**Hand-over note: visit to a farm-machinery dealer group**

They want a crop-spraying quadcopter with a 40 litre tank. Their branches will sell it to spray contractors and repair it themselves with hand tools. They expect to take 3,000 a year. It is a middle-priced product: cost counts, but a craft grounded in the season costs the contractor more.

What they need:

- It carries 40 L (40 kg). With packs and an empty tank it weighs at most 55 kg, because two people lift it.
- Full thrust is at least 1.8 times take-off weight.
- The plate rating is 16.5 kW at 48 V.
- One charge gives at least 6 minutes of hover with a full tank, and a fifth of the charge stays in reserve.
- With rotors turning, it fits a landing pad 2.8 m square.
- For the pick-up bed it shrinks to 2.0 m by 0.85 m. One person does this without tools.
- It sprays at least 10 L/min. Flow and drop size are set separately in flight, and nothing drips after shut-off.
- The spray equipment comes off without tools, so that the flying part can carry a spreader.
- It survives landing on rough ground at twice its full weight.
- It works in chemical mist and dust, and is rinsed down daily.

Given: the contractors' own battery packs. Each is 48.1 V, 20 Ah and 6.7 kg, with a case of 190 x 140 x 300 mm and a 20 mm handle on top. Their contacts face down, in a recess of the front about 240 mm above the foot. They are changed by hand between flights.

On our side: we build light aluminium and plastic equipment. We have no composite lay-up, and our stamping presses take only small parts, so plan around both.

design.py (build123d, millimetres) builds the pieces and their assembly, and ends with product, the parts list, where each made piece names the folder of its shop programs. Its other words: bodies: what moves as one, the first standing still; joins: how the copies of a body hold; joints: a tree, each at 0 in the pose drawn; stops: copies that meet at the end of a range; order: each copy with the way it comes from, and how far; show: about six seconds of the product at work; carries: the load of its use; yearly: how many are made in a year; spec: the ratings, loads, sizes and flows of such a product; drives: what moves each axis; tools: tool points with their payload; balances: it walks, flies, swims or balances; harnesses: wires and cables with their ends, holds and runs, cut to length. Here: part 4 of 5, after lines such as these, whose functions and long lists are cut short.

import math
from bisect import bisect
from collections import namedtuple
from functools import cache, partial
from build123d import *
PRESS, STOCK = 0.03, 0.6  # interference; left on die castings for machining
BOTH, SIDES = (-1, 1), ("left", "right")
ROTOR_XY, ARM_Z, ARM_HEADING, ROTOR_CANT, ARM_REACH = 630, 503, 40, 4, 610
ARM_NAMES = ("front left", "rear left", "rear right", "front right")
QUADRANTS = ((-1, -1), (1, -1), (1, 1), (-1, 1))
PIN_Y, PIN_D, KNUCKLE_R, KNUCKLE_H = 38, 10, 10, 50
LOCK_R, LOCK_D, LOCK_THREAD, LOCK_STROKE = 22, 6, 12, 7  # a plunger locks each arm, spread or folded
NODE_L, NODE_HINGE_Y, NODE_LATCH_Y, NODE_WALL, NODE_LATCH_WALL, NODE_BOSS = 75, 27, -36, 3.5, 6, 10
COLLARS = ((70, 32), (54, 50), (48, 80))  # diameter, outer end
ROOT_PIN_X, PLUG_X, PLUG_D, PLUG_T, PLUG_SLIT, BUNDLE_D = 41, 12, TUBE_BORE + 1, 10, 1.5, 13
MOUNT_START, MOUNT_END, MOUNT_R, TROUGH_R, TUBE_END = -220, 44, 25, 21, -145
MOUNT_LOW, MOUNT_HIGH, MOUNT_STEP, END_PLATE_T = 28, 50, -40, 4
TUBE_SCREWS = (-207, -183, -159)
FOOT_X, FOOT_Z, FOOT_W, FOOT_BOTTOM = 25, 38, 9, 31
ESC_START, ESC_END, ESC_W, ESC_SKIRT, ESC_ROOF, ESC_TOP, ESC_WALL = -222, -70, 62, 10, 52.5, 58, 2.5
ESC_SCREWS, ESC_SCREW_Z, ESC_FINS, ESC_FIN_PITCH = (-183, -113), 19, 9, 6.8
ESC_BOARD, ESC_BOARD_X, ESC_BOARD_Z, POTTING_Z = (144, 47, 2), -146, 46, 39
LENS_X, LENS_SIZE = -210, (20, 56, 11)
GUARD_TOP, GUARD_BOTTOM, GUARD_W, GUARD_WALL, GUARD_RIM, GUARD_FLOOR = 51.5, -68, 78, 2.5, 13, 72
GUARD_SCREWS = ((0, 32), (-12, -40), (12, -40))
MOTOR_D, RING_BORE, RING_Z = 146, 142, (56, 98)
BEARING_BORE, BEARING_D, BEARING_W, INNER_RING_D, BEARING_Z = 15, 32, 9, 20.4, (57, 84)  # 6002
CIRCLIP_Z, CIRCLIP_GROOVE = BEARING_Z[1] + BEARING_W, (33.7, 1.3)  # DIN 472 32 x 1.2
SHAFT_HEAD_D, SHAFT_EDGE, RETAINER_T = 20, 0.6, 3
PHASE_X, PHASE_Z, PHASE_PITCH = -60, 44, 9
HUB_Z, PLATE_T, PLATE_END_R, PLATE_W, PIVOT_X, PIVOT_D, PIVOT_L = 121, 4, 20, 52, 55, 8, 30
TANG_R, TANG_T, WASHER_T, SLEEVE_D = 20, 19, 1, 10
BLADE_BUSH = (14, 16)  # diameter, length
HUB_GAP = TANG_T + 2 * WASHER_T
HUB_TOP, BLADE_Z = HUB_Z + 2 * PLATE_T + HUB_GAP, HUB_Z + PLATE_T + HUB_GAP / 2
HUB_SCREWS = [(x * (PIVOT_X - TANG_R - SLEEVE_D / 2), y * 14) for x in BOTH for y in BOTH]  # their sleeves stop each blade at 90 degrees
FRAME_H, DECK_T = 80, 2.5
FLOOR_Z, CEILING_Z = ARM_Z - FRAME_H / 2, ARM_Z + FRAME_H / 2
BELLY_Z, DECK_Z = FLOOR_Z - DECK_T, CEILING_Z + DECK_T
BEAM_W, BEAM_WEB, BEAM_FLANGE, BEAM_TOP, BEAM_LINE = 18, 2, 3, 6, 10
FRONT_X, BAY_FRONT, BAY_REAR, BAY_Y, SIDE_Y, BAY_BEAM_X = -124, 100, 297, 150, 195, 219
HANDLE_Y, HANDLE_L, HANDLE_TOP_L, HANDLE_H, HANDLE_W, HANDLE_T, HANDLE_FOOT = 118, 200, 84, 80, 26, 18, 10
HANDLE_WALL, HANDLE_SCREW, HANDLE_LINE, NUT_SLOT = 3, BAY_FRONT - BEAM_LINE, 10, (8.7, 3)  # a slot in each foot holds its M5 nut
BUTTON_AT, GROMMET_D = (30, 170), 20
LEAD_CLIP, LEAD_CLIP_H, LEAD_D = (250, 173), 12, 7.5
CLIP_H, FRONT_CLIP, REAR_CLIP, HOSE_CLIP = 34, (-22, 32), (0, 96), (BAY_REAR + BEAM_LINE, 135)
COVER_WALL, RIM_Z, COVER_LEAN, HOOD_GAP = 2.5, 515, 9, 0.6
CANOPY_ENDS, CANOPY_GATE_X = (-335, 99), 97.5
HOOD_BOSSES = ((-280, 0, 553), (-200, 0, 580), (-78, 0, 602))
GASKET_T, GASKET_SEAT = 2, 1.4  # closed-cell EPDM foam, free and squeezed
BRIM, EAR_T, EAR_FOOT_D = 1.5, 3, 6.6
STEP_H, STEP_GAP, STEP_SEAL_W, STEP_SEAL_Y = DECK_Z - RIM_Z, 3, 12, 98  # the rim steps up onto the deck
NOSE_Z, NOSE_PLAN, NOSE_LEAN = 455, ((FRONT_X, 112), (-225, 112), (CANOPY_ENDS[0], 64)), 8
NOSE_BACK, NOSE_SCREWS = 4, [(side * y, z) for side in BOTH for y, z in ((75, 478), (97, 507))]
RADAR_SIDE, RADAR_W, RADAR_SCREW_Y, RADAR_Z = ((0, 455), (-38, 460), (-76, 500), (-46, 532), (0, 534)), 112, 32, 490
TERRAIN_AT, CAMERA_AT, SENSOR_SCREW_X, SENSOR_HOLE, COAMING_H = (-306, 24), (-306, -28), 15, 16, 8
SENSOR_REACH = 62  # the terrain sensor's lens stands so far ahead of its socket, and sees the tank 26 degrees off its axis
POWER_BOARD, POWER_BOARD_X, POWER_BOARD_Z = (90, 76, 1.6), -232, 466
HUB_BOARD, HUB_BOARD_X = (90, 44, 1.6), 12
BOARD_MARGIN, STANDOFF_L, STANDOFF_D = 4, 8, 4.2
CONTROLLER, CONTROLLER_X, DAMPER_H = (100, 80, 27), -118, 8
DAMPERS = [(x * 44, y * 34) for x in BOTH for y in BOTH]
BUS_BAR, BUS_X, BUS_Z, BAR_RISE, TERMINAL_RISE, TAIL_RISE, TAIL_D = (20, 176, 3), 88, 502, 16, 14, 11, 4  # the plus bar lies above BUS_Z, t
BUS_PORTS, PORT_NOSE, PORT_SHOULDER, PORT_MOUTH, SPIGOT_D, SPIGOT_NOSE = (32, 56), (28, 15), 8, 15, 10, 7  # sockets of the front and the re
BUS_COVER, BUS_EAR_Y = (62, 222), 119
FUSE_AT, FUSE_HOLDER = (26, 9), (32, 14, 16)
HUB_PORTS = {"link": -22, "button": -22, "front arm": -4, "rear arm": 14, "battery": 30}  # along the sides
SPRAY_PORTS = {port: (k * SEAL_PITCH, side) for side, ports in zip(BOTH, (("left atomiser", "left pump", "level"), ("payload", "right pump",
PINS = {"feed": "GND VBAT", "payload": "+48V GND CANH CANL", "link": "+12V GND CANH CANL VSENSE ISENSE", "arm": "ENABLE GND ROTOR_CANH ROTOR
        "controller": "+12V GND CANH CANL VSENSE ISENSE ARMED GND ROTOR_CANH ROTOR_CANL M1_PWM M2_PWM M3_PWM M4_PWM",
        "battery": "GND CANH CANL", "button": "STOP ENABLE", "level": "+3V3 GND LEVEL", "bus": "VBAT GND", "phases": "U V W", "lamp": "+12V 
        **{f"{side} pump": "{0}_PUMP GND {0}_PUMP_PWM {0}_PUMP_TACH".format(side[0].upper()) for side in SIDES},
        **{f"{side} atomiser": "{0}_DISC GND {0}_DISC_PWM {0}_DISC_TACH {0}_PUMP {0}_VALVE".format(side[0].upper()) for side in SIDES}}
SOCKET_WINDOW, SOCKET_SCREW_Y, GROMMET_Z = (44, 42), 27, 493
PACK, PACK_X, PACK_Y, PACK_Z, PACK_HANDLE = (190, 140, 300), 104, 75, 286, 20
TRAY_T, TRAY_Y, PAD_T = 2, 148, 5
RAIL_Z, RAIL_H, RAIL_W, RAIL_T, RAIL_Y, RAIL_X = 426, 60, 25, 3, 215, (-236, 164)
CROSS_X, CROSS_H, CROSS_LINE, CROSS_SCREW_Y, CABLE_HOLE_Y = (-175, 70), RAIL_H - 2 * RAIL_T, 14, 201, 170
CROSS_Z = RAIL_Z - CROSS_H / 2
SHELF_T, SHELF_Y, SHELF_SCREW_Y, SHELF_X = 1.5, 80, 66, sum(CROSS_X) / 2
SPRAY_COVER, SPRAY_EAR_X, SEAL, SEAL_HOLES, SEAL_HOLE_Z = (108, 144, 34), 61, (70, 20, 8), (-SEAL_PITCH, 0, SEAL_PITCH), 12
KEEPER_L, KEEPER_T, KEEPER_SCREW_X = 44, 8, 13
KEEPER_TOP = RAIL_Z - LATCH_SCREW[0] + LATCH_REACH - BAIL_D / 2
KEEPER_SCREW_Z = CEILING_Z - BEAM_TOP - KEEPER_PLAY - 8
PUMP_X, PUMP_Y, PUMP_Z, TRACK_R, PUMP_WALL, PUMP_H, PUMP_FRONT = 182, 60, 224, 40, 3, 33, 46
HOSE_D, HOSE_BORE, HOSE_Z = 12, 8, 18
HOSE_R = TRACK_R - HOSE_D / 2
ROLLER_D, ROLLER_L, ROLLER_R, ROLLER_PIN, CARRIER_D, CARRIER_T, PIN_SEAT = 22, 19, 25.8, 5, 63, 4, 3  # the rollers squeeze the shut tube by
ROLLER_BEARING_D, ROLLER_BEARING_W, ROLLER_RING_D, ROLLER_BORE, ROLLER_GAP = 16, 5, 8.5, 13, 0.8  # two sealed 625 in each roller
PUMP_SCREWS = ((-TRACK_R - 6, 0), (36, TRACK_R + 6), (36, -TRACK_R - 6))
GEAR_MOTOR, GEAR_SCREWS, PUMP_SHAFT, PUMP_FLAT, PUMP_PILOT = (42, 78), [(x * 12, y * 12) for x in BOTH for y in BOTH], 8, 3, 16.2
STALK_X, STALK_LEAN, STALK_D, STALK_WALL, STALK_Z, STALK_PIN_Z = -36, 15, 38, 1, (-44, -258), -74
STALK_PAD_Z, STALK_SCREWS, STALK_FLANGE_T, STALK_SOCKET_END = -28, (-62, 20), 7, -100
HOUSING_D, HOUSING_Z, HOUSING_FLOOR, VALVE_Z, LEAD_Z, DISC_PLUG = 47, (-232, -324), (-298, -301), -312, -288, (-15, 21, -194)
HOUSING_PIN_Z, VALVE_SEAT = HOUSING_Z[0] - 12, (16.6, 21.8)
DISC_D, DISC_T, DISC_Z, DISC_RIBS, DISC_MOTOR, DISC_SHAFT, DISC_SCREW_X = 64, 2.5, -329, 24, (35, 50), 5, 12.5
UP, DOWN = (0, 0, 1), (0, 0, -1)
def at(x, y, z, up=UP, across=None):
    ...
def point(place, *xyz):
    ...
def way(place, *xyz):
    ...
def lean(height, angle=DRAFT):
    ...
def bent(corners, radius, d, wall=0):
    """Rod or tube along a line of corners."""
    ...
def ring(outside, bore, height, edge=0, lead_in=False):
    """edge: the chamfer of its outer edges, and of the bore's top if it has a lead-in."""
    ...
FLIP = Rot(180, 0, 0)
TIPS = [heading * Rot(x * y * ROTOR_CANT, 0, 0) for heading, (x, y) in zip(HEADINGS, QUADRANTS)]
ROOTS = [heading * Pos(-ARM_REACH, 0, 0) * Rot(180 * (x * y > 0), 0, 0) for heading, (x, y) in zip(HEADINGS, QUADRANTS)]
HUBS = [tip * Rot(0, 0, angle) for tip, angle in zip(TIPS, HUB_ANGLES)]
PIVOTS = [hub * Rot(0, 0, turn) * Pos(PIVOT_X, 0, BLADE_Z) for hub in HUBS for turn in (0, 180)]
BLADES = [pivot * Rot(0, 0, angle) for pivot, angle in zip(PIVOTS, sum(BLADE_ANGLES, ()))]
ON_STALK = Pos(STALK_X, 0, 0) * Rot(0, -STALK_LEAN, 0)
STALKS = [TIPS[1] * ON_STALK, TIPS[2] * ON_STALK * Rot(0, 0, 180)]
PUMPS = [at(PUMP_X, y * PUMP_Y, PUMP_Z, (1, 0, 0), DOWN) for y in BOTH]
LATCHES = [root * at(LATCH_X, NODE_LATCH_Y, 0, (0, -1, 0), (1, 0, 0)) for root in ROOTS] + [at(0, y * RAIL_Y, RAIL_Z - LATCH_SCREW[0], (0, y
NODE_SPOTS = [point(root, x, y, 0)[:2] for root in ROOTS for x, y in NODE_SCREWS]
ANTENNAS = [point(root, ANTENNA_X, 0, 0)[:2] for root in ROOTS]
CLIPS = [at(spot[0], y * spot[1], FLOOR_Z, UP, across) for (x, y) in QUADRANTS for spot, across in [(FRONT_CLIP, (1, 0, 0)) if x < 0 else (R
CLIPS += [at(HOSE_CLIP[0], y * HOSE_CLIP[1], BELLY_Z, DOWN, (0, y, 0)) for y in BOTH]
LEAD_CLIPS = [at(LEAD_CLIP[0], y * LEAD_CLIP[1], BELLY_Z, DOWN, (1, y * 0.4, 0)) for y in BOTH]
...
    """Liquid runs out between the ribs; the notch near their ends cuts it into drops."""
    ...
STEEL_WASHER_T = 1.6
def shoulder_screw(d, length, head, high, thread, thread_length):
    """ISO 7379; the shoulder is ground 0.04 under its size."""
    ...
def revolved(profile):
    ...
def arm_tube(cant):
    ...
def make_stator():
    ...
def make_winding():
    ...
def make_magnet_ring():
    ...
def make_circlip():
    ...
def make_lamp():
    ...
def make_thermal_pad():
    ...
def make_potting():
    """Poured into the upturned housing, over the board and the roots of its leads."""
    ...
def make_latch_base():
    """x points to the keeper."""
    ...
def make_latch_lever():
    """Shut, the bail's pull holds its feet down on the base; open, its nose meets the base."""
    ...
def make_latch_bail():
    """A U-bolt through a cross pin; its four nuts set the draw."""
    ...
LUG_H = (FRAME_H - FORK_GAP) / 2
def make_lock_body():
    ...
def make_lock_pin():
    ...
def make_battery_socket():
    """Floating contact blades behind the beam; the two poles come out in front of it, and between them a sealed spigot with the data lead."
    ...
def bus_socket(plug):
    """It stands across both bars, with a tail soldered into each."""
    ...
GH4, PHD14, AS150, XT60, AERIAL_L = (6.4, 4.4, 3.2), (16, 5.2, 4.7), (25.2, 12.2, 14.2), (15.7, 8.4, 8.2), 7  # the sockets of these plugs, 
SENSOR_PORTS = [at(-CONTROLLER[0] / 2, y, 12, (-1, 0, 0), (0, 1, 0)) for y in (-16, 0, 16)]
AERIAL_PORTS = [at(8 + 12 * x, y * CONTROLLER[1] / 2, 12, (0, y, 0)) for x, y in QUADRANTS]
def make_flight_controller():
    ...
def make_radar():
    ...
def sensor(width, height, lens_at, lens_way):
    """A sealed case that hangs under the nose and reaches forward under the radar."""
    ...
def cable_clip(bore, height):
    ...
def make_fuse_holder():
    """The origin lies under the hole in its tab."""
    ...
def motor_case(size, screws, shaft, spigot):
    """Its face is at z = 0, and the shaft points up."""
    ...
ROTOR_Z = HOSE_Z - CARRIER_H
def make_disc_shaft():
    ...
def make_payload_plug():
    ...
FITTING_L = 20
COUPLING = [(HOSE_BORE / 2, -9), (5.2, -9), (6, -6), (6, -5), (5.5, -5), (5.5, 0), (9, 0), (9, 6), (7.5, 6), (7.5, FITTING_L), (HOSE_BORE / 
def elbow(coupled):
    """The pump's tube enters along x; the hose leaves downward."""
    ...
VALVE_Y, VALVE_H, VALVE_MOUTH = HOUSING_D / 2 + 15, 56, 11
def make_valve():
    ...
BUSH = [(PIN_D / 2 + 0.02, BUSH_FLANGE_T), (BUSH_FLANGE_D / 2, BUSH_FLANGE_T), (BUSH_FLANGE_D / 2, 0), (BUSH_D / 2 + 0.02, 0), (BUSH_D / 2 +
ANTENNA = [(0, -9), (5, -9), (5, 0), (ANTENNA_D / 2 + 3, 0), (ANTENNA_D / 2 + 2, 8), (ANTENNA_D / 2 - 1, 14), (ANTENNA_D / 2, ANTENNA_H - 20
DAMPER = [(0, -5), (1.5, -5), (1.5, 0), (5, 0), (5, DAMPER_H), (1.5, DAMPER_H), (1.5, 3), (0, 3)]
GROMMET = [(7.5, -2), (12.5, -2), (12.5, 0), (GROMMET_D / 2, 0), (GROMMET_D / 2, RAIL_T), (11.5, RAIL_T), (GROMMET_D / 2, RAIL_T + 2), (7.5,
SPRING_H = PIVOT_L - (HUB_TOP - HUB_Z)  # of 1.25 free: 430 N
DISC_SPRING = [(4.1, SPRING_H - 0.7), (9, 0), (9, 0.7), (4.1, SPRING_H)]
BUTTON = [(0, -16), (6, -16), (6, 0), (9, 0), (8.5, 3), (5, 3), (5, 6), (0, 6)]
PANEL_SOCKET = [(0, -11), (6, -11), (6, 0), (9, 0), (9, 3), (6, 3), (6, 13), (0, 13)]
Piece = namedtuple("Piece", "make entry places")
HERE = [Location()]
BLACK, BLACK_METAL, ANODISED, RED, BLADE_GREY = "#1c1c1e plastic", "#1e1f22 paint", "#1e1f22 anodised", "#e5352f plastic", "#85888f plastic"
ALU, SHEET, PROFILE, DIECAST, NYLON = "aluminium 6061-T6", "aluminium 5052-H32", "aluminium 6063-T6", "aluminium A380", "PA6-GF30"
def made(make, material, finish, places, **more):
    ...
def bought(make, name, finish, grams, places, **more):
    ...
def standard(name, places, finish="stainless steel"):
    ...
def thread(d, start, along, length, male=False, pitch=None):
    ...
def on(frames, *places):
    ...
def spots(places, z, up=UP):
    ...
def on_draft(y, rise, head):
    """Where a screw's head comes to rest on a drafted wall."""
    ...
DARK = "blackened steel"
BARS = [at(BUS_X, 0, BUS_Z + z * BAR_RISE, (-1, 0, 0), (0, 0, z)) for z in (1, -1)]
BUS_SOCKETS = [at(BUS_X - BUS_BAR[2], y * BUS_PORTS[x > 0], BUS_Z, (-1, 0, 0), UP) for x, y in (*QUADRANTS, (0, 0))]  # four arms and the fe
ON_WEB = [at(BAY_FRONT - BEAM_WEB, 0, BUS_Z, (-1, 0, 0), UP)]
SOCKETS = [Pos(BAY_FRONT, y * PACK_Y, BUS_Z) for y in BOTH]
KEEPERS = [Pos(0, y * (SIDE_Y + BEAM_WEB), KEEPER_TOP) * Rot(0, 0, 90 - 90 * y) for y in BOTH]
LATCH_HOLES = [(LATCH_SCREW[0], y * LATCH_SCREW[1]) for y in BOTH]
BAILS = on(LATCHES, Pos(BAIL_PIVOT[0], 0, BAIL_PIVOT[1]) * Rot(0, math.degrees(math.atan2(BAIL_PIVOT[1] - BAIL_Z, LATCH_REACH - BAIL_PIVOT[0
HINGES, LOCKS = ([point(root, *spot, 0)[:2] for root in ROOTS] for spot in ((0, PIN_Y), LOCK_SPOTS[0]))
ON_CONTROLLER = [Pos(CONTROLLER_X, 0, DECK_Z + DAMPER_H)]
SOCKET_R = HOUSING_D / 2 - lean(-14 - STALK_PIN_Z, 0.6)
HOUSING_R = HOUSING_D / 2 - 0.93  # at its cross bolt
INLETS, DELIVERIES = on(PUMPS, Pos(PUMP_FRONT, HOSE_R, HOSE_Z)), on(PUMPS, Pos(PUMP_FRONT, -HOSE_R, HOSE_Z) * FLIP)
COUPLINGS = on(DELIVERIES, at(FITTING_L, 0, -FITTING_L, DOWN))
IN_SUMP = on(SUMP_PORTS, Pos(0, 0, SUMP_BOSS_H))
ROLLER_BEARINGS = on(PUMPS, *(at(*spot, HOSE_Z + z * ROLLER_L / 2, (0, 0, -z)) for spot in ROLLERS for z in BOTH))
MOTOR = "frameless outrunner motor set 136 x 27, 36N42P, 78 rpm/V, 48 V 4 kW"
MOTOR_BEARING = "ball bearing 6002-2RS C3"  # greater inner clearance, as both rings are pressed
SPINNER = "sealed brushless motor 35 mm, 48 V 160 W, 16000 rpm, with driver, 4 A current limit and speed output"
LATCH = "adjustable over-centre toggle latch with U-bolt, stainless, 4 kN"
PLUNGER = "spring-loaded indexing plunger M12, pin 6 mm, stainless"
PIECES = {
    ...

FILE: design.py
    "Roller carrier": made(make_roller_carrier, "acetal (POM)", "white plastic", on(PUMPS, Pos(0, 0, ROTOR_Z), Pos(0, 0, HOSE_Z + CARRIER_H) * FLIP)),
    "Roller pin": standard("ISO2338 5x26", on(PUMPS, *spots(ROLLERS, HOSE_Z - 13))),

    "Roller": made(make_roller, "acetal (POM)", "white plastic", on(PUMPS, *spots(ROLLERS, HOSE_Z))),
    "Roller bearing outer": Piece(partial(ring, ROLLER_BEARING_D, ROLLER_RING_D + 0.2, ROLLER_BEARING_W), dict(bought="BEARING 625"), ROLLER_BEARINGS),
    "Roller bearing inner": Piece(partial(ring, ROLLER_RING_D, ROLLER_PIN, ROLLER_BEARING_W), dict(bought="BEARING 625"), ROLLER_BEARINGS),
    "Pump tube": bought(partial(bent, [(x, y * HOSE_R, HOSE_Z) for x, y in ((PUMP_FRONT + 10, -1), (-HOSE_R, -1), (-HOSE_R, 1), (PUMP_FRONT + 10, 1))], HOSE_R - 0.05, HOSE_D, (HOSE_D - HOSE_BORE) / 2),
                        "peristaltic tube 12 x 8", "#d8c48a plastic", 14, PUMPS, material="TPE", tube=HOSE_D),
    "Pump outlet": bought(partial(elbow, True), "valved quick-coupling socket, elbow, with nut fitting for 12 mm hose", BLACK, 14, DELIVERIES, material="PP"),
    "Hose coupling": bought(partial(revolved, COUPLING), "valved quick-coupling plug with nut fitting for 12 mm hose", BLACK, 7, COUPLINGS, material="PP"),
    "Pump inlet": bought(partial(elbow, False), "elbow nut fitting for 12 mm hose", BLACK, 9, INLETS, material="PP"),
    "Pump cover": made(make_pump_cover, NYLON, BLACK, on(PUMPS, Pos(0, 0, PUMP_H))),
    "Pump cover screw": standard("TAPPING 3.5x13", on(PUMPS, *spots(PUMP_SCREWS, PUMP_H + PUMP_WALL))),

    "Bottom deck": made(make_bottom_deck, ALU, ANODISED, [Pos(0, 0, BELLY_Z)]),
    "Bottom deck nut": standard("CLINCH M4", on([*CLIPS, *LEAD_CLIPS, Pos(*FUSE_AT, FLOOR_Z)], at(0, 0, -DECK_T, DOWN))),
    **{name: made(make, PROFILE, ANODISED, BEAMS[name][1]) for name, make in zip(BEAMS, (make_front_beam, make_socket_beam, make_rear_beam, make_side_beam, make_bay_beam))},
    "Beam nut": standard("CLINCH M4", spots(BEAM_SPOTS, FLOOR_Z + BEAM_FLANGE)),
    "Beam screw": standard("ISO7380 M4x8", spots(BEAM_SPOTS, BELLY_Z, DOWN), DARK),
    "Node": made(make_node, ALU, ANODISED, ROOTS),
    "Lower node screw": standard("ISO7380 M5x14", spots(NODE_SPOTS, BELLY_Z, DOWN), DARK),
    "Keeper": made(make_keeper, ALU, ANODISED, KEEPERS),
    "Keeper screw": standard("ISO4762 M5x10", on(KEEPERS, *(at(x * KEEPER_SCREW_X, -BEAM_WEB, KEEPER_SCREW_Z - KEEPER_TOP, (0, -1, 0)) for x in BOTH)), DARK),
    "Latch base": bought(make_latch_base, LATCH, DARK, 22, LATCHES, material="stainless steel 304"),
    "Latch lever": bought(make_latch_lever, LATCH, "stainless steel", 26, LATCHES, material="stainless steel 304"),
    "Latch bail": bought(make_latch_bail, LATCH, "stainless steel", 40, BAILS, material="stainless steel 304"),
    "Latch screw": standard("ISO7380 M4x8", on(LATCHES[:4], *spots(LATCH_HOLES, 2))),
    "Buckle screw": standard("ISO7380 M4x12", on(LATCHES[4:], *spots(LATCH_HOLES, 2))),
    "Buckle nut": standard("ISO10511 M4", on(LATCHES[4:], *spots(LATCH_HOLES, -RAIL_T, DOWN))),
    "Top deck": made(make_top_deck, ALU, ANODISED, [Pos(0, 0, CEILING_Z)]),
    "Top deck nut": standard("CLINCH M3", spots(TOP_DECK_NUTS, CEILING_Z, DOWN)),
    "Upper node screw": standard("ISO7380 M5x14", spots(NODE_SPOTS, DECK_Z), DARK),
    "Deck screw": standard("ISO7380 M4x8", spots([spot for spot in BEAM_SPOTS if spot not in GUIDE_SPOTS], DECK_Z), DARK),
    "Pack guide": made(make_pack_guide, NYLON, BLACK, [Pos(0, 0, DECK_Z)]),
    "Guide screw": standard("ISO7380 M4x12", spots(GUIDE_SPOTS, DECK_Z + EAR_T)),
    "Handle": made(make_handle, NYLON, BLACK, [Pos(0, y * HANDLE_Y, DECK_Z) * Rot(0, 0, 90 + 90 * y) * HANDLE_SEAT for y in BOTH]),
    "Handle screw": standard("ISO7380 M5x14", spots(HANDLE_SPOTS, CEILING_Z, DOWN)),
    "Handle nut": standard("ISO10511 M5", [place * Rot(0, 0, 90) for place in spots(HANDLE_SPOTS, DECK_Z + HANDLE_WALL)]),
    "Antenna": bought(partial(revolved, ANTENNA), "post antenna with coax lead, M10 stud (RTK in front, radio link behind)", BLACK, 35, spots(ANTENNAS, DECK_Z), threads=[thread(10, (0, 0, 0), DOWN, 9, True)]),
    "Antenna nut": standard("ISO4035 M10", spots(ANTENNAS, CEILING_Z, DOWN)),
    "Stop button": bought(partial(revolved, BUTTON), "latching push switch 12 mm, IP67, 24 V 2 A", BLACK, 10, spots([BUTTON_AT], DECK_Z), threads=[thread(12, (0, 0, 0), DOWN, 16, True, 1)]),
    "Button nut": standard("ISO4035 M12x1", spots([BUTTON_AT], CEILING_Z, DOWN)),

    "Battery socket": bought(make_battery_socket, "sealed battery socket with floating blades, 60 V 300 A, CAN contacts and M6 terminals", BLACK, 130, SOCKETS,
                             threads=[*(thread(4, (0, y * SOCKET_SCREW_Y, 0), (1, 0, 0), 11) for y in BOTH), *(thread(6, (BUS_X - BAY_FRONT, 0, z * TERMINAL_RISE), (1, 0, 0), 10.5) for z in BOTH)]),
    "Socket screw": standard("ISO4762 M4x10", on(SOCKETS, *(at(-BEAM_WEB, y * SOCKET_SCREW_Y, 0, (-1, 0, 0)) for y in BOTH))),
    "Bus bar": made(make_bus_bar, "copper", "copper", BARS),
    "Bus screw": standard("ISO4762 M6x12", on(BARS, *spots(BUS_HOLES[1][0], BUS_BAR[2]))),
    "Arm outlet": bought(partial(bus_socket, AS150), "sealed two-pole AS150 panel socket with solder tails, 60 V 150 A", BLACK, 16, BUS_SOCKETS[:4]),
    "Feed outlet": bought(partial(bus_socket, XT60), "sealed XT60 panel socket with solder tails, 60 V 30 A", BLACK, 10, BUS_SOCKETS[4:]),
    "Bus gasket": made(make_bus_gasket, "foam", "black rubber", ON_WEB),
    "Bus cover": made(make_bus_cover, NYLON + " V0", BLACK, on(ON_WEB, Pos(0, 0, GASKET_SEAT))),
    "Bus cover nut": standard("CLINCH M4", on(ON_WEB, *(at(0, y * BUS_EAR_Y, -BEAM_WEB, DOWN) for y in BOTH))),
    "Bus cover screw": standard("ISO7380 M4x8", on(ON_WEB, *(at(0, y * BUS_EAR_Y, GASKET_SEAT + EAR_T) for y in BOTH))),
    "Feed fuse": bought(make_fuse_holder, "sealed fuse holder with leads and 20 A 58 V blade fuse", BLACK, 14, [Pos(*FUSE_AT, FLOOR_Z)], material="PA6"),
    "Fuse screw": standard("ISO7380 M4x8", spots([FUSE_AT], FLOOR_Z + EAR_T)),
    "Cable clip": bought(partial(cable_clip, BUNDLE_D, CLIP_H), "stand-off cable clip 13 mm, M4 stud", BLACK, 4, CLIPS, material="PA6", threads=[thread(4, (0, 0, 0), DOWN, 5, True)]),
    "Lead clip": bought(partial(cable_clip, LEAD_D, LEAD_CLIP_H), "stand-off cable clip 8 mm, M4 stud", BLACK, 2, LEAD_CLIPS, material="PA6", threads=[thread(4, (0, 0, 0), DOWN, 5, True)]),
    "Beam grommet": bought(partial(revolved, GROMMET), "rubber grommet 20 x 15", "black rubber", 2, [at(FRONT_X, 0, GROMMET_Z, (1, 0, 0))], material="rubber EPDM"),
    "Hub standoff": standard("STANDOFF M3x8", spots(HUB_POSTS, CEILING_Z)),
    "Hub board": made(make_hub_board, "FR4", "green plastic", [Pos(HUB_BOARD_X, 0, CEILING_Z + STANDOFF_L)]),
    "Hub board screw": standard("ISO7380 M3x8", spots(HUB_POSTS, CEILING_Z + STANDOFF_L + HUB_BOARD[2])),
    "Damper": bought(partial(revolved, DAMPER), "rubber bobbin mount 10 x 8, M3", "black rubber", 2, on(ON_CONTROLLER, *spots(DAMPERS, -DAMPER_H)), threads=[thread(3, (0, 0, 0), DOWN, 5, True), thread(3, (0, 0, DAMPER_H), DOWN, 5)]),
    "Flight controller": bought(make_flight_controller, "flight controller with RTK receiver and radio, sealed, 12 V 10 W", "aluminium", 380, ON_CONTROLLER),
    "Controller screw": standard("ISO4762 M3x6", on(ON_CONTROLLER, *spots(DAMPERS, 3))),

    "Nose tub": made(make_nose_tub, "PC-ABS", BLACK, HERE),
    "Nose screw": standard("ISO7380 M5x16", [at(FRONT_X - NOSE_BACK - lean(RIM_Z - z + 4.5), y, z, (-1, 0, 0)) for y, z in NOSE_SCREWS]),
    "Nose nut": standard("ISO10511 M5", [at(FRONT_X + BEAM_WEB, y, z, (1, 0, 0)) for y, z in NOSE_SCREWS]),
    "Radar": bought(make_radar, "obstacle radar 24 GHz, 40 m, 12 V 5 W", BLACK, 320, [Pos(CANOPY_ENDS[0], 0, 0)], threads=[thread(4, (0, y * RADAR_SCREW_Y, RADAR_Z), (-1, 0, 0), 11) for y in BOTH]),
    "Radar screw": standard("ISO7380 M4x12", [at(CANOPY_ENDS[0] + COVER_WALL + lean(RIM_Z - RADAR_Z + 3.5), y * RADAR_SCREW_Y, RADAR_Z, (1, 0, 0)) for y in BOTH]),
    "Terrain sensor": bought(partial(sensor, 50, 16, (-SENSOR_REACH, 0, -15), DOWN), "terrain radar and optical flow module, 12 V 3 W", BLACK, 70, [Pos(*TERRAIN_AT, NOSE_Z)], threads=[thread(3, (x * SENSOR_SCREW_X, 0, 0), DOWN, 8) for x in BOTH]),
    "Camera": bought(partial(sensor, 28, 22, (-SENSOR_REACH - 9, 0, -11), (-1, 0, 0)), "pilot's camera, sealed, 12 V 2 W", BLACK, 40, [Pos(*CAMERA_AT, NOSE_Z)], threads=[thread(3, (x * SENSOR_SCREW_X, 0, 0), DOWN, 8) for x in BOTH]),
    "Sensor screw": standard("ISO7380 M3x8", spots(SENSOR_SCREWS, NOSE_Z + COVER_WALL)),
    "Payload socket": bought(partial(revolved, PANEL_SOCKET), "M12 power panel socket, 4 poles, 63 V 16 A, with leads", "nickel", 20, [PAYLOAD_SOCKET], threads=[thread(12, (0, 0, z), DOWN, 10, True, 1) for z in (0, 13)]),
    "Payload plug": bought(make_payload_plug, "M12 power plug, 4 poles, angled", BLACK, 25, [PAYLOAD_SOCKET], threads=[thread(12, (0, 0, 4), UP, 9, False, 1)]),
    "Payload nut": standard("ISO4035 M12x1", [PAYLOAD_SOCKET * at(0, 0, -COVER_WALL, DOWN)]),
    "Power board": made(make_power_board, "FR4", "green plastic", [Pos(POWER_BOARD_X, 0, POWER_BOARD_Z)]),
    "Power board screw": standard("TAPPING 2.9x9.5", on([Pos(POWER_BOARD_X, 0, POWER_BOARD_Z)], *spots(board_holes(POWER_BOARD), POWER_BOARD[2]))),
    "Nose gasket": made(make_nose_gasket, "foam", "black rubber", [Pos(0, 0, RIM_Z)]),
    "Deck gasket": made(make_deck_gasket, "foam", "black rubber", [Pos(0, 0, DECK_Z)]),
    "Step seal": made(make_step_seal, "foam", "black rubber", [at(FRONT_X, y * STEP_SEAL_Y - STEP_SEAL_W / 2, RIM_Z + GASKET_T, (0, 1, 0), (-1, 0, 0)) for y in BOTH]),
    "Canopy": made(make_canopy, "PC-ABS", "#2a2b2f plastic", HERE),
    "Hood": made(make_hood, "PC-ABS", RED, HERE),
    "Hood screw": standard("TAPPING 3.5x13", [at(x, y, z - COVER_WALL, DOWN) for x, y, z in HOOD_BOSSES]),
    "Front canopy screw": standard("TAPPING 3.5x13", spots(BRIM_SCREWS, RIM_Z + GASKET_SEAT + EAR_T)),
    "Rear canopy screw": standard("ISO7380 M3x10", spots(DECK_EARS, DECK_Z + GASKET_SEAT + EAR_T)),

    "Arm socket": made(make_arm_socket, DIECAST, BLACK_METAL, ROOTS),
    "Hinge bush": bought(partial(revolved, BUSH), "flanged plain bearing 10 x 12 x 16, PTFE lined", "bronze", 5, on(ROOTS, *(at(0, PIN_Y, z * KNUCKLE_H / 2, (0, 0, z)) for z in BOTH))),
    "Hinge pin": bought(partial(shoulder_screw, PIN_D, FRAME_H, 16, 4, 8, 13), "low-head shoulder screw 10 x 80, M8", "stainless steel", 58, spots(HINGES, FLOOR_Z, DOWN), threads=[thread(8, (0, 0, -FRAME_H), DOWN, 13, True)]),
    "Hinge nut": standard("ISO10511 M8", spots(HINGES, CEILING_Z)),
    "Lock body": bought(make_lock_body, PLUNGER, "stainless steel", 14, spots(LOCKS, CEILING_Z), material="stainless steel 304", threads=[thread(LOCK_THREAD, (0, 0, 0), DOWN, LUG_H, True)]),
    "Lock pin": bought(make_lock_pin, PLUNGER, DARK, 12, spots(LOCKS, CEILING_Z), material="stainless steel 420"),
    "Arm tube CCW": bought(partial(arm_tube, ROTOR_CANT), "carbon tube 40 x 36 with an insulating glass ply inside and out, cut and drilled, right-hand cant", "#2b2c2f plastic", 170, TIPS[0::2]),
    "Arm tube CW": bought(partial(arm_tube, -ROTOR_CANT), "carbon tube 40 x 36 with an insulating glass ply inside and out, cut and drilled, left-hand cant", "#2b2c2f plastic", 170, TIPS[1::2]),
    "Root screw": standard("ISO7380 M5x10", on(ROOTS, *(at(ROOT_PIN_X, y * on_draft(COLLARS[1][0] / 2, ROOT_PIN_X - COLLARS[0][1], 9), 0, (0, y, 0)) for y in BOTH)), DARK),
    "Cable plug": made(make_cable_plug, "rubber EPDM", "black rubber", on(ROOTS, at(PLUG_X, 0, 0, (1, 0, 0)))),
    "Motor mount": made(make_motor_mount, DIECAST, BLACK_METAL, TIPS),
    "Nut bar": made(make_nut_bar, ALU, "aluminium", on(TIPS, Pos(TUBE_SCREWS[1], 0, 0))),
    "Tube screw": standard("ISO7380 M5x14", on(TIPS, *spots([(x, 0) for x in TUBE_SCREWS], -MOUNT_R, DOWN))),
    "Guard": made(make_guard, "PA6", RED, TIPS),
    "Guard screw": standard("TAPPING 3.5x13", on(TIPS, *(at(MOUNT_END - on_draft(END_PLATE_T, abs(z), 6), y, z, (-1, 0, 0)) for y, z in GUARD_SCREWS))),
    "Lamp": bought(make_lamp, "potted LED navigation lamp 12 V 1 W with M5 socket", "#7d1420 plastic", 25, TIPS, material="PC"),
    "Controller housing": made(make_controller_housing, DIECAST, BLACK_METAL, TIPS),
    "Housing screw": standard("ISO7380 M3x10", on(TIPS, *(at(x, y * on_draft(ESC_W / 2, ESC_SCREW_Z - ESC_SKIRT, 5), ESC_SCREW_Z, (0, y, 0)) for x in ESC_SCREWS for y in BOTH))),
    "Status lens": made(make_status_lens, "PC", "white plastic", on(TIPS, Pos(LENS_X, 0, ESC_ROOF))),
    "Thermal pad": bought(make_thermal_pad, "self-adhesive insulating thermal gap pad 40 x 12 x 1, 6 W/mK", "grey rubber", 1.5, on(TIPS, *spots(PAD_SPOTS, ESC_BOARD_Z)), material="silicone"),
    "Controller board": made(make_controller_board, "FR4", "green plastic", on(TIPS, Pos(ESC_BOARD_X, 0, ESC_BOARD_Z) * FLIP)),
    "Controller board screw": standard("ISO7380 M3x8", on(TIPS, *spots(ESC_POSTS, ESC_BOARD_Z - ESC_BOARD[2], DOWN))),
    "Potting": bought(make_potting, "two-part silicone potting compound", "clear", 70, TIPS, material="silicone"),

    "Stator carrier": made(make_stator_carrier, DIECAST, BLACK_METAL, TIPS),
    "Foot screw": standard("ISO7380 M5x16", on(TIPS, *(at(x * FOOT_X, y * (on_draft(MOUNT_R, FOOT_Z, 18) + STEEL_WASHER_T), FOOT_Z, (0, y, 0)) for x in BOTH for y in BOTH))),
    "Foot washer": bought(partial(ring, 18, 5.3, STEEL_WASHER_T), "wide washer 18 x 5.3 x 1.6", "stainless steel", 3, on(TIPS, *(at(x * FOOT_X, y * on_draft(MOUNT_R, FOOT_Z, 18), FOOT_Z, (0, y, 0)) for x in BOTH for y in BOTH))),
    "Stator": bought(make_stator, MOTOR, "steel", 650, TIPS),
    "Winding": bought(make_winding, MOTOR, "copper", 380, TIPS),
    "Magnet ring": bought(make_magnet_ring, "rotor magnet set 142 x 137 x 27, 42 poles, N45SH, for the outrunner motor", "nickel", 200, TIPS),
    "Bearing outer": Piece(partial(ring, BEARING_D, INNER_RING_D + 0.2, BEARING_W), dict(bought=MOTOR_BEARING, material="steel"), on(TIPS, *(Pos(0, 0, z) for z in BEARING_Z))),
    "Bearing inner": Piece(partial(ring, INNER_RING_D, BEARING_BORE, BEARING_W), dict(bought=MOTOR_BEARING, material="steel"), on(TIPS, *(Pos(0, 0, z) for z in BEARING_Z))),
    "Bearing spacer": made(make_bearing_spacer, ALU, "aluminium", on(TIPS, Pos(0, 0, BEARING_Z[0] + BEARING_W))),
    "Inner spacer": made(make_inner_spacer, ALU, "aluminium", on(HUBS, Pos(0, 0, BEARING_Z[0] + BEARING_W))),
    "Circlip": bought(make_circlip, "circlip DIN 472 32 x 1.2", DARK, 2, on(TIPS, Pos(0, 0, CIRCLIP_Z)), material="spring steel", flexible=True),
    "Bell": made(make_bell, DIECAST, BLACK_METAL, HUBS),
    "Rotor ring": made(make_rotor_ring, "mild steel S235", BLACK_METAL, on(HUBS, Pos(0, 0, RING_Z[0]))),
    "Motor shaft": made(make_motor_shaft, "alloy steel 42CrMo4", "nickel", HUBS),
    "Retainer": made(make_retainer, "stainless steel 304", "stainless steel", on(HUBS, Pos(0, 0, BEARING_Z[0] - RETAINER_T))),
    "Retainer screw": standard("ISO4762 M6x16", on(HUBS, at(0, 0, BEARING_Z[0] - RETAINER_T, DOWN))),

    "Hub plate": made(make_hub_plate, ALU, ANODISED, on(HUBS, Pos(0, 0, HUB_Z), Pos(0, 0, HUB_TOP - PLATE_T))),
    "Hub sleeve": made(make_hub_sleeve, ALU, "aluminium", on(HUBS, *spots(HUB_SCREWS, HUB_Z + PLATE_T))),
    "Hub screw": standard("ISO7380 M5x45", on(HUBS, *spots(HUB_SCREWS, HUB_TOP))),
    "Blade CCW": made(make_blade_ccw, NYLON, BLADE_GREY, BLADES[0:2] + BLADES[4:6]),
    "Blade CW": made(make_blade_cw, NYLON, BLADE_GREY, BLADES[2:4] + BLADES[6:8]),
    "Blade bush": bought(partial(ring, BLADE_BUSH[0] + 2 * PRESS, PIVOT_D + 0.02, BLADE_BUSH[1], 0.4), "sintered bronze bush 8 x 14 x 16", "bronze", 11, on(PIVOTS, Pos(0, 0, -BLADE_BUSH[1] / 2))),
    "Friction washer": bought(partial(ring, 2 * TANG_R - 4, PIVOT_D + 0.2, WASHER_T), "PTFE washer 36 x 8.2 x 1", "white plastic", 1.5, on(PIVOTS, Pos(0, 0, -HUB_GAP / 2), Pos(0, 0, TANG_T / 2)), material="PTFE"),
    "Blade spring": bought(partial(revolved, DISC_SPRING), "disc spring DIN 2093 18 x 8.2 x 0.7", "stainless steel", 1.1, on(PIVOTS, Pos(0, 0, HUB_TOP - BLADE_Z)), material="stainless spring steel 301"),
    "Blade bolt": bought(partial(shoulder_screw, PIVOT_D, PIVOT_L, 13, 5.5, 6, 11), "shoulder screw ISO 7379 8 x 30, M6", DARK, 19, on(PIVOTS, Pos(0, 0, HUB_TOP + SPRING_H - BLADE_Z)), threads=[thread(6, (0, 0, -PIVOT_L), DOWN, 11, True)]),
    "Blade washer": standard("ISO7089 M6", on(PIVOTS, at(0, 0, HUB_Z - BLADE_Z, DOWN))),
    "Blade nut": standard("ISO10511 M6", on(PIVOTS, at(0, 0, HUB_Z - BLADE_Z - STEEL_WASHER_T, DOWN))),

    "Stalk bracket": made(make_stalk_bracket, DIECAST, BLACK_METAL, on(TIPS[1:3], ON_STALK)),
    "Stalk screw": standard("ISO4762 M5x14", on(TIPS[1:3], *spots([(x, 0) for x in STALK_SCREWS], STALK_PAD_Z - STALK_FLANGE_T, DOWN)), DARK),
    "Stalk": made(make_stalk, ALU, ANODISED, STALKS),
    "Stalk bolt": standard("ISO4762 M5x55", on(TIPS[1:3], ON_STALK * at(-SOCKET_R, 0, STALK_PIN_Z, (-1, 0, 0))), DARK),
    "Stalk nut": standard("ISO10511 M5", on(TIPS[1:3], ON_STALK * at(SOCKET_R, 0, STALK_PIN_Z, (1, 0, 0))), DARK),
    "Atomiser housing": made(make_atomiser_housing, NYLON, BLACK, STALKS),
    "Atomiser bolt": standard("ISO4762 M3x50", on(STALKS, at(-HOUSING_R, 0, HOUSING_PIN_Z, (-1, 0, 0)))),
    "Atomiser nut": standard("ISO10511 M3", on(STALKS, at(HOUSING_R, 0, HOUSING_PIN_Z, (1, 0, 0)))),
    "Disc motor": bought(partial(motor_case, DISC_MOTOR, [(x * DISC_SCREW_X, 0) for x in BOTH], DISC_SHAFT, (7.9, 2)), SPINNER, BLACK_METAL, 95, on(STALKS, Pos(0, 0, HOUSING_FLOOR[0]) * FLIP), threads=[thread(3, (x * DISC_SCREW_X, 0, 0), DOWN, 8) for x in BOTH]),
    "Disc shaft": bought(make_disc_shaft, SPINNER, "stainless steel", 8, STALKS, threads=[thread(4, (0, 0, DISC_Z - 2), DOWN, 7, True)]),
    "Disc motor screw": standard("ISO4762 M3x8", on(STALKS, *spots([(x * DISC_SCREW_X, 0) for x in BOTH], HOUSING_FLOOR[1], DOWN))),
    "Disc": made(make_disc, "acetal (POM)", BLACK, on(STALKS, Pos(0, 0, DISC_Z))),
    "Disc nut": standard("ISO10511 M4", on(STALKS, at(0, 0, DISC_Z - DISC_T, DOWN))),
    "Valve": bought(make_valve, "angle solenoid shut-off valve, normally shut, PP and FKM, 48 V 4 W", BLACK, 70, STALKS, material="PP", threads=[thread(10, (0, VALVE_MOUTH, VALVE_Z), (0, 1, 0), 10, True)]),
    "Valve nut": standard("ISO4035 M10", on(STALKS, at(0, VALVE_SEAT[0], VALVE_Z, (0, -1, 0), UP))),
}


def copies(name):
    shape = PIECES[name].make()
    return [place * shape for place in PIECES[name].places]


if __name__ == "__main__":
    assembly = Compound(children=[
        *copies("Side rail"),  # Side rail
        *copies("Cross rail"),  # Cross rail
        *copies("Cross rail nut"),  # Cross rail nut
        *copies("Rail screw"),  # Rail screw
        *copies("Shelf"),  # Shelf
        *copies("Shelf screw"),  # Shelf screw
        *copies("Shelf nut"),  # Shelf nut
        *copies("Shelf standoff"),  # Shelf standoff
        *copies("Spray board"),  # Spray board
        *copies("Spray board screw"),  # Spray board screw
        *copies("Cover gasket"),  # Cover gasket
        *copies("Cable seal"),  # Cable seal
        *copies("Payload seal"),  # Payload seal
        *copies("Spray cover"),  # Spray cover
        *copies("Spray cover screw"),  # Spray cover screw
        *copies("Rail grommet"),  # Rail grommet
        *copies("Grab loop"),  # Grab loop
        *copies("Outer loop nut"),  # Outer loop nut
        *copies("Inner loop nut"),  # Inner loop nut
        *copies("Left leg"),  # Left leg
        *copies("Right leg"),  # Right leg
        *copies("Leg plug"),  # Leg plug
        *copies("Saddle"),  # Saddle
        *copies("Leg bolt"),  # Leg bolt
        *copies("Leg nut"),  # Leg nut
        *copies("Foot sleeve"),  # Foot sleeve
        *copies("Heel"),  # Heel
        *copies("Strut"),  # Strut
        *copies("Clamp half"),  # Clamp half
        *copies("Clamp screw"),  # Clamp screw
        *copies("Clamp nut"),  # Clamp nut
        *copies("Locating cone"),  # Locating cone
        *copies("Cone screw"),  # Cone screw
        *copies("Cone nut"),  # Cone nut
        *copies("Tank"),  # Tank
        *copies("Neck ring"),  # Neck ring
        *copies("Tank boss"),  # Tank boss
        *copies("Tank screw"),  # Tank screw
        *copies("Sump boss"),  # Sump boss
        *copies("Outlet"),  # Outlet
        *copies("Drain plug"),  # Drain plug
        *copies("Level sensor"),  # Level sensor
        *copies("Level boss"),  # Level boss
        *copies("Filler screen"),  # Filler screen
        *copies("Filler cap"),  # Filler cap
        *copies("Cap gasket"),  # Cap gasket
        *copies("Vent"),  # Vent
        *copies("Battery tray"),  # Battery tray
        *copies("Tray block"),  # Tray block
        *copies("Tray screw"),  # Tray screw
        *copies("Tray bolt"),  # Tray bolt
        *copies("Battery pad"),  # Battery pad
        *copies("Battery"),  # Battery
        *copies("Pump bracket"),  # Pump bracket
        *copies("Bracket nut"),  # Bracket nut
        *copies("Bracket screw"),  # Bracket screw
        *copies("Pump motor"),  # Pump motor
        *copies("Pump shaft"),  # Pump shaft
        *copies("Pump case"),  # Pump case

        *copies("Pump motor screw"),  # Pump motor screw
        *copies("Roller carrier"),  # Roller carrier
        *copies("Roller pin"),  # Roller pin
        *copies("Roller"),  # Roller
        *copies("Roller bearing outer"),  # Roller bearing outer
        *copies("Roller bearing inner"),  # Roller bearing inner
        *copies("Pump tube"),  # Pump tube
        *copies("Pump outlet"),  # Pump outlet
        *copies("Hose coupling"),  # Hose coupling
        *copies("Pump inlet"),  # Pump inlet
        *copies("Pump cover"),  # Pump cover
        *copies("Pump cover screw"),  # Pump cover screw
        *copies("Bottom deck"),  # Bottom deck
        *copies("Bottom deck nut"),  # Bottom deck nut
        *copies("Front beam"),  # Front beam
        *copies("Socket beam"),  # Socket beam
        *copies("Rear beam"),  # Rear beam
        *copies("Side beam"),  # Side beam
        *copies("Bay beam"),  # Bay beam
        *copies("Beam nut"),  # Beam nut
        *copies("Beam screw"),  # Beam screw
        *copies("Node"),  # Node
        *copies("Lower node screw"),  # Lower node screw
        *copies("Keeper"),  # Keeper
        *copies("Keeper screw"),  # Keeper screw
        *copies("Latch base"),  # Latch base
        *copies("Latch lever"),  # Latch lever
        *copies("Latch bail"),  # Latch bail
        *copies("Latch screw"),  # Latch screw
        *copies("Buckle screw"),  # Buckle screw
        *copies("Buckle nut"),  # Buckle nut
        *copies("Top deck"),  # Top deck
        *copies("Top deck nut"),  # Top deck nut
        *copies("Upper node screw"),  # Upper node screw
        *copies("Deck screw"),  # Deck screw
        *copies("Pack guide"),  # Pack guide
        *copies("Guide screw"),  # Guide screw
        *copies("Handle"),  # Handle
        *copies("Handle screw"),  # Handle screw
        *copies("Handle nut"),  # Handle nut
        *copies("Antenna"),  # Antenna
        *copies("Antenna nut"),  # Antenna nut
        *copies("Stop button"),  # Stop button
        *copies("Button nut"),  # Button nut
        *copies("Battery socket"),  # Battery socket
        *copies("Socket screw"),  # Socket screw
        *copies("Bus bar"),  # Bus bar
        *copies("Bus screw"),  # Bus screw
        *copies("Arm outlet"),  # Arm outlet
        *copies("Feed outlet"),  # Feed outlet
        *copies("Bus gasket"),  # Bus gasket
        *copies("Bus cover"),  # Bus cover
        *copies("Bus cover nut"),  # Bus cover nut
        *copies("Bus cover screw"),  # Bus cover screw
        *copies("Feed fuse"),  # Feed fuse
        *copies("Fuse screw"),  # Fuse screw
        *copies("Cable clip"),  # Cable clip
        *copies("Lead clip"),  # Lead clip
        *copies("Beam grommet"),  # Beam grommet
        *copies("Hub standoff"),  # Hub standoff
        *copies("Hub board"),  # Hub board
        *copies("Hub board screw"),  # Hub board screw
        *copies("Damper"),  # Damper
        *copies("Flight controller"),  # Flight controller
        *copies("Controller screw"),  # Controller screw
        *copies("Nose tub"),  # Nose tub
        *copies("Nose screw"),  # Nose screw
        *copies("Nose nut"),  # Nose nut
        *copies("Radar"),  # Radar
        *copies("Radar screw"),  # Radar screw
        *copies("Terrain sensor"),  # Terrain sensor
        *copies("Camera"),  # Camera
        *copies("Sensor screw"),  # Sensor screw
        *copies("Payload socket"),  # Payload socket
        *copies("Payload plug"),  # Payload plug
        *copies("Payload nut"),  # Payload nut
        *copies("Power board"),  # Power board
        *copies("Power board screw"),  # Power board screw
        *copies("Nose gasket"),  # Nose gasket
        *copies("Deck gasket"),  # Deck gasket
        *copies("Step seal"),  # Step seal
        *copies("Canopy"),  # Canopy
        *copies("Hood"),  # Hood
        *copies("Hood screw"),  # Hood screw
        *copies("Front canopy screw"),  # Front canopy screw
        *copies("Rear canopy screw"),  # Rear canopy screw
        *copies("Arm socket"),  # Arm socket
        *copies("Hinge bush"),  # Hinge bush
        *copies("Hinge pin"),  # Hinge pin
        *copies("Hinge nut"),  # Hinge nut
        *copies("Lock body"),  # Lock body
        *copies("Lock pin"),  # Lock pin
        *copies("Arm tube CCW"),  # Arm tube CCW
        *copies("Arm tube CW"),  # Arm tube CW
        *copies("Root screw"),  # Root screw
        *copies("Cable plug"),  # Cable plug
        *copies("Motor mount"),  # Motor mount
        *copies("Nut bar"),  # Nut bar
        *copies("Tube screw"),  # Tube screw
        *copies("Guard"),  # Guard
        *copies("Guard screw"),  # Guard screw
        *copies("Lamp"),  # Lamp
        *copies("Controller housing"),  # Controller housing
        *copies("Housing screw"),  # Housing screw
        *copies("Status lens"),  # Status lens
        *copies("Thermal pad"),  # Thermal pad
        *copies("Controller board"),  # Controller board
        *copies("Controller board screw"),  # Controller board screw
        *copies("Potting"),  # Potting
        *copies("Stator carrier"),  # Stator carrier
        *copies("Foot screw"),  # Foot screw
        *copies("Foot washer"),  # Foot washer
        *copies("Stator"),  # Stator
        *copies("Winding"),  # Winding
        *copies("Magnet ring"),  # Magnet ring
        *copies("Bearing outer"),  # Bearing outer
        *copies("Bearing inner"),  # Bearing inner
        *copies("Bearing spacer"),  # Bearing spacer
        *copies("Inner spacer"),  # Inner spacer
        *copies("Circlip"),  # Circlip
        *copies("Bell"),  # Bell
        *copies("Rotor ring"),  # Rotor ring
        *copies("Motor shaft"),  # Motor shaft
        *copies("Retainer"),  # Retainer
        *copies("Retainer screw"),  # Retainer screw
        *copies("Hub plate"),  # Hub plate
        *copies("Hub sleeve"),  # Hub sleeve
        *copies("Hub screw"),  # Hub screw
        *copies("Blade CCW"),  # Blade CCW
        *copies("Blade CW"),  # Blade CW
        *copies("Blade bush"),  # Blade bush
        *copies("Friction washer"),  # Friction washer
        *copies("Blade spring"),  # Blade spring
        *copies("Blade bolt"),  # Blade bolt
        *copies("Blade washer"),  # Blade washer
        *copies("Blade nut"),  # Blade nut
        *copies("Stalk bracket"),  # Stalk bracket
        *copies("Stalk screw"),  # Stalk screw
        *copies("Stalk"),  # Stalk
        *copies("Stalk bolt"),  # Stalk bolt
        *copies("Stalk nut"),  # Stalk nut
        *copies("Atomiser housing"),  # Atomiser housing
        *copies("Atomiser bolt"),  # Atomiser bolt
        *copies("Atomiser nut"),  # Atomiser nut
        *copies("Disc motor"),  # Disc motor
        *copies("Disc shaft"),  # Disc shaft
        *copies("Disc motor screw"),  # Disc motor screw
        *copies("Disc"),  # Disc
        *copies("Disc nut"),  # Disc nut
        *copies("Valve"),  # Valve
        *copies("Valve nut"),  # Valve nut
    ])


# ---------------------------------------------------------------- wiring and hoses
#
# Rails
#   VBAT  48 V, 250 A in hover with a full tank, 700 A for seconds: two packs, each with BMS and fuse > blade sockets > covered bus bars > one outlet for each arm; 20 A fuse to the power board.
#   +48V  12.8 A, 15 A fuse on the power board > payload socket > spray board.
#   +12V  1.7 A, converter on the power board > hub board > flight controller, which feeds radar, terrain sensor and camera.
# Drives
#   Rotor motors    60 A each in hover, 85 A in a phase: speed controller on the arm; AWG 8 from its outlet, AWG 6 and bullets to the winding. The phase currents give the rotor's angle; no brake.
#   Pumps, valves   2.3 A (4.6 A at peak) and 0.1 A each, driver in the motor: spray board, one slow 5 A fuse for both, PWM out, pulses back, MOSFET and diode; pump lead, atomiser lead.
#   Discs           4 A each, limited by the driver in the motor: spray board, slow 5 A fuse, PWM out, pulses back; atomiser lead, then spray line.
#   Lamps           12 V from each speed controller; lamp lead.
# The rotors have a screened CAN bus of their own and a PWM line each; packs and spray module share a second bus. All boards are varnished, and the speed controllers potted.
# The stop button opens ENABLE, which takes the supply from the gate drivers of all four speed controllers; the flight controller sees it and stops the spray.

FORWARD, REARWARD, LEFT, RIGHT = (-1, 0, 0), (1, 0, 0), (0, -1, 0), (0, 1, 0)
COLOURS = {"GND": "black", "CANH": "yellow", "CANL": "green", "VSENSE": "white", "ISENSE": "grey", "ARMED": "blue", "ENABLE": "orange", "LEVEL": "white", "PWM": "white", "TACH": "yellow", "VALVE": "blue",
           "VIDEO+": "white", "VIDEO-": "blue", "U": "black", "V": "grey", "W": "brown"}


def end(copy, by, xyz, out, frame=Location(), row=None, **more):
    return {"on": copy, "by": by, "at": point(frame, *xyz), "out": way(frame, *out), **({"row": way(frame, *row)} if row else {}), **more}


def port(board, number, **more):
    return {"board": board, "ref": f"J{number}", **more}


def hold(xyz, along, frame=Location(), **how):
    return {**how, "at": point(frame, *xyz), "along": way(frame, *along)}


def cores(nets, amps, skip=0):
    """Pin to pin; the first two, and all phases, carry the current. skip: so many pins at the start belong to another cable."""
    return [[net, str(k + skip), str(k), COLOURS.get(net.split("_")[-1], "red"), amps if k < 3 or len(net) == 1 else 0.05] for k, net in enumerate(nets.split(), 1)]


def cable(nets, start, finish, mm2, amps, skip=0):
    return {"kind": f"{len(nets.split())}x{mm2} PUR cable", "from": start, "to": finish, "cores": cores(nets, amps, skip)}


def lead(name, after, start, finish, via, nets, size, amps, cover=None, **holds):
    """size: a wire gauge, or the mm2 of a cable's cores."""
    harness = {"name": name, "after": after, "ends": {"a": start, "b": finish}, "holds": holds, "runs": [{"via": ["a", *via, "b"], **({"cover": cover} if cover else {})}]}
    if isinstance(size, str):
        return {**harness, "wires": [[net, f"a.{a}", f"b.{b}", f"{size} silicone {colour}", load] for net, a, b, colour, load in cores(nets, amps)]}
    return {**harness, "cables": [cable(nets, "a", "b", size, amps)]}


def payload_lead(*route, **holds):
    """Two AWG 14 wires, and a screened pair for the bus."""
    harness = lead(*route, PINS["payload"], "AWG14", 12.8, **holds)
    return {**harness, "wires": harness["wires"][:2], "cables": [{"kind": "2x0.34 screened twisted cable", "from": "a", "to": "b", "cores": cores(PINS["payload"], 0)[2:]}]}


def hatch(name, y):
    """Up through a hatch of the top deck, to a socket of the hub board."""
    x = HUB_BOARD_X + HUB_PORTS[name]
    return [[x, y * 60, CEILING_Z - 8], [x, y * 48, DECK_Z + 6]]


def arm_harnesses(k):
    """A speed controller comes with its leads soldered on and potted in; they unplug under the canopy, through a hatch."""
    (x, y), name, n, tip = QUADRANTS[k], ARM_NAMES[k], k + 1, TIPS[k]
    board, mounted, hung = f"Controller board-{n}", f"@speed controller {n}", f"@arm {n}"
    slack = [[-62, y * 165, 497], [-70, y * 80, 497]] if x < 0 else [[60, y * 165, 497], [12, y * 140, 497]]
    signals = [[f"M{n}_PWM>PWM" if net == "PWM" else net, *more] for net, *more in cores(PINS["arm"], 0.05)]
    return [{"name": f"{name} arm", "after": board,
             "ends": {"bus": port(board, 1), "signal": port(board, 3), "outlet": end(f"Arm outlet-{n}", "AS150", (0, 0, PORT_MOUTH), UP, BUS_SOCKETS[k], FORWARD, after=hung, keyed="coloured sleeves"),
                      "hub": port("Hub board-1", 3 + k, after="@top deck", keyed="coloured sleeves")},
             "holds": {"fork": hold((TUBE_END - 35, 0, 0), REARWARD, tip), "plug": hold((PLUG_X + PLUG_T / 2, 0, 0), REARWARD, ROOTS[k], by=f"Cable plug-{n}", after=f"Cable plug-{n}"),
                       "clip": hold((0, 0, CLIP_H), REARWARD, CLIPS[k], by=f"Cable clip-{n}", after=hung)},
             "runs": [["bus", 76, "fork"], ["signal", 76, "fork"], {"via": ["fork", 418, "plug", 310 - 12 * x, point(ROOTS[k], -NODE_L, 0, 0), *slack, "clip"], "cover": "braid"},
                      ["clip", 68, "outlet"], ["clip", 124, *hatch("rear arm" if x > 0 else "front arm", y), "hub"]],
             "wires": [["VBAT", "outlet.1", "bus.1", "AWG8 silicone red", 60], ["GND", "outlet.2", "bus.2", "AWG8 silicone black", 60]],
             "cables": [{"kind": "5x0.14 screened twisted cable", "from": "hub", "to": "signal", "cores": signals}]},
            lead(f"{name} phases", board, port(board, 2), end(f"Winding-{n}", "bullet", (PHASE_X, 0, PHASE_Z), DOWN, tip, RIGHT, pitch=PHASE_PITCH, amps=150, mm2=16),
                 [100, point(tip, PHASE_X - 22, 0, 0)], PINS["phases"], "AWG6", 85),
            lead(f"{name} lamp", board, port(board, 4), end(f"Lamp-{n}", "M5 2", (GUARD_FLOOR - 5, 0, 0), FORWARD, tip), [90, point(tip, -78, 15, 20), "tape", 80],
                 PINS["lamp"], 0.14, 0.1, tape=hold((-30, TROUGH_R - 2.2, 2), REARWARD, tip, by="tape", on=f"Motor mount-{n}", after=mounted)),
            {"name": f"{name} antenna", "after": "Flight controller-1",
             "ends": {"a": end(f"Antenna-{n}", "lead", (*ANTENNAS[k], DECK_Z - 9), DOWN), "b": end("Flight controller-1", "SMA", (0, 0, AERIAL_L), UP, ON_CONTROLLER[0] * AERIAL_PORTS[k], keyed="coloured rings")},
             "holds": {"node": hold((x * 66, y * 160, CEILING_Z - 1), (x, y, 0), by="tape", on="Top deck-1"), "hatch": hold((-20 + 8 * x, y * 94, CEILING_Z - 1), (1, y, 0), by="tape", on="Top deck-1")},
             "runs": [["a", 125, point(ROOTS[k], -45, 0, 20 * x * y), "node", 100 + 10 * x, "hatch", 120 - 8 * x, [-40 + 6 * x, y * 70, CEILING_Z], [-75, y * (70 - 3 * x), DECK_Z + 18], "b"]],
             "cables": [{"kind": "RG178 coax", "d": 1.8, "from": "a", "to": "b", "amps": 0.05}]}]


def hose(start, finish, colour="black"):
    return {"kind": f"{colour} PU hose", "d": HOSE_D, "from": start, "to": finish}


def sealed(name):
    x, side = SPRAY_PORTS[name]
    return hold((SHELF_X + x, side * SEAL_Y, CROSS_Z + GASKET_SEAT + SEAL_HOLE_Z), RIGHT, by="Payload seal-1" if side > 0 else "Cable seal-1")


def spray_harnesses(k):
    y, side, n, stalk = BOTH[k], SIDES[k], k + 1, STALKS[k]
    nets, coupling, tube = PINS[f"{side} atomiser"], (160, y * (TRAY_Y + TRAY_T + 10), 408), f"Arm tube {('CW-1', 'CCW-2')[k]}"
    disc, valve = " ".join(nets.split()[:4]), " ".join(nets.split()[4:])

    def to_grommet(name, rise):
        return [[SHELF_X + SPRAY_PORTS[name][0] + 14, y * 140, RAIL_Z - 8 + rise], [CROSS_X[1] - 30, y * CABLE_HOLE_Y, RAIL_Z + rise], [CROSS_X[1] + 4, y * CABLE_HOLE_Y, RAIL_Z + rise]]

    return [lead(f"{side} battery", "@top deck", end(f"Battery socket-{n}", "lead", (BUS_X - BUS_BAR[2] - PORT_MOUTH, y * PACK_Y, BUS_Z), FORWARD), port("Hub board-1", 7 + k), [100, *hatch("battery", y)], PINS["battery"], 0.14, 0.05),
            lead(f"{side} pump", "@tray", port("Spray board-1", 2 + k, fitted_in_place=True), end(f"Pump motor-{n}", "lead", (0, y * GEAR_MOTOR[0] / 2, 8 - GEAR_MOTOR[1]), (0, y, 0), PUMPS[k]),
                 [22, "seal", 340, *to_grommet(f"{side} pump", -3), [104, y * 160, 404], "tape", 135], PINS[f"{side} pump"], 0.34, 2.3,
                 seal=sealed(f"{side} pump"), tape=hold((112, y * (TRAY_Y + TRAY_T + 2.8), 310), DOWN, by="tape", on="Battery tray-1")),
            lead(f"{side} atomiser", "@tray", port("Spray board-1", 4 + k, fitted_in_place=True), end("Battery tray-1", "M12 power 6", coupling, FORWARD, mates=f"{side} spray line.plug"),
                 [22, "seal", 250 - 25 * y, *to_grommet(f"{side} atomiser", 3)], nets, 0.34, 4, seal=sealed(f"{side} atomiser")),
            lead(f"{side} disc", f"Stalk-{n}", end(f"Stalk-{n}", "M8 4", DISC_PLUG, DOWN, stalk, mates=f"{side} spray line.disc", fitted_in_place=True),
                 end(f"Disc motor-{n}", "lead", (*(v * DISC_MOTOR[0] / 2 for v in LEAD_WAY[:2]), LEAD_Z), LEAD_WAY, stalk), [84, point(stalk, *(44 * v for v in LEAD_WAY[:2]), LEAD_Z + 20)], disc, 0.34, 4),
            {"name": f"{side} suction", "after": "@tank", "runs": [["a", 110, "b"]], "cables": [hose("a", "b", "clear")],
             "ends": {"a": end(f"Outlet-{n}", "fitting", (0, 0, FITTING_L), UP, IN_SUMP[k]), "b": end(f"Pump inlet-{n}", "fitting", (FITTING_L, 0, -FITTING_L), DOWN, INLETS[k])}},
            {"name": f"{side} spray line", "after": f"Stalk nut-{n}",
             "ends": {"pump": end(f"Hose coupling-{n}", "fitting", (0, 0, FITTING_L), UP, COUPLINGS[k]), "plug": end("Battery tray-1", "M12 power 6", coupling, REARWARD, mates=f"{side} atomiser.b"),
                      "inlet": end(f"Valve-{n}", "fitting", (0, VALVE_Y, VALVE_Z + VALVE_H), UP, stalk), "coil": end(f"Valve-{n}", "lead", (10.5, VALVE_Y, VALVE_Z + VALVE_H - 14), UP, stalk),
                      "disc": end(f"Stalk-{n}", "M8 4", DISC_PLUG, UP, stalk, mates=f"{side} disc.a")},
             "holds": {"clip": hold((0, 0, CLIP_H), REARWARD, CLIPS[4 + k], by=f"Cable clip-{5 + k}"), "stalk": hold((0, STALK_D / 2 + 8, -127), UP, stalk, tie=f"Stalk-{n}"),
                       "deck": hold((0, 0, LEAD_CLIP_H), REARWARD, LEAD_CLIPS[k], by=f"Lead clip-{n}"), **{name: hold((x, -y * 25, -13), REARWARD, TIPS[n], tie=tube) for name, x in (("root", -330), ("tip", -255))}},
             "runs": [["pump", 375, [305, y * PUMP_Y - HOSE_R, 200], [318, y * 70, 370], "clip", 320, "root"], ["stalk", 134, "inlet"],
                      {"via": ["root", 75, "tip", 317, point(TIPS[n], -150, -y * 30, -22), point(TIPS[n], -45, -y * 36, -48), "stalk"], "cover": "braid"},
                      ["plug", 70, "deck", 280, "root"], ["stalk", 43, "disc"], ["stalk", 149, "coil"]],
             "cables": [hose("pump", "inlet"), cable(disc, "plug", "disc", 0.34, 4), cable(valve, "plug", "coil", 0.34, 0.1, 4)]}]


def nose_lead(k, unit, xyz, out, lengths, side, z, amps):
    """Taped to the slanted side of the nose tub, at the height z."""
    (x0, y0), (x1, y1) = NOSE_PLAN[1:]
    tape = hold(((x0 + x1) / 2, side * ((y0 + y1) / 2 - 1.1 * lean(RIM_Z - z, NOSE_LEAN) - 5.2), z), (x1 - x0, side * (y1 - y0), 0), by="tape", on="Nose tub-1")
    return lead(unit.lower(), "Flight controller-1", end("Flight controller-1", "JST GH 4", (0, 0, 0), UP, ON_CONTROLLER[0] * SENSOR_PORTS[k], REARWARD, keyed="coloured housings"),
                end(f"{unit}-1", "JST GH 4", xyz, out, row=RIGHT, keyed="coloured housings"), [lengths[0], "tape", lengths[1]], "+12V GND CANH CANL" if k else "+12V GND VIDEO+ VIDEO-", 0.14, amps, tape=tape)
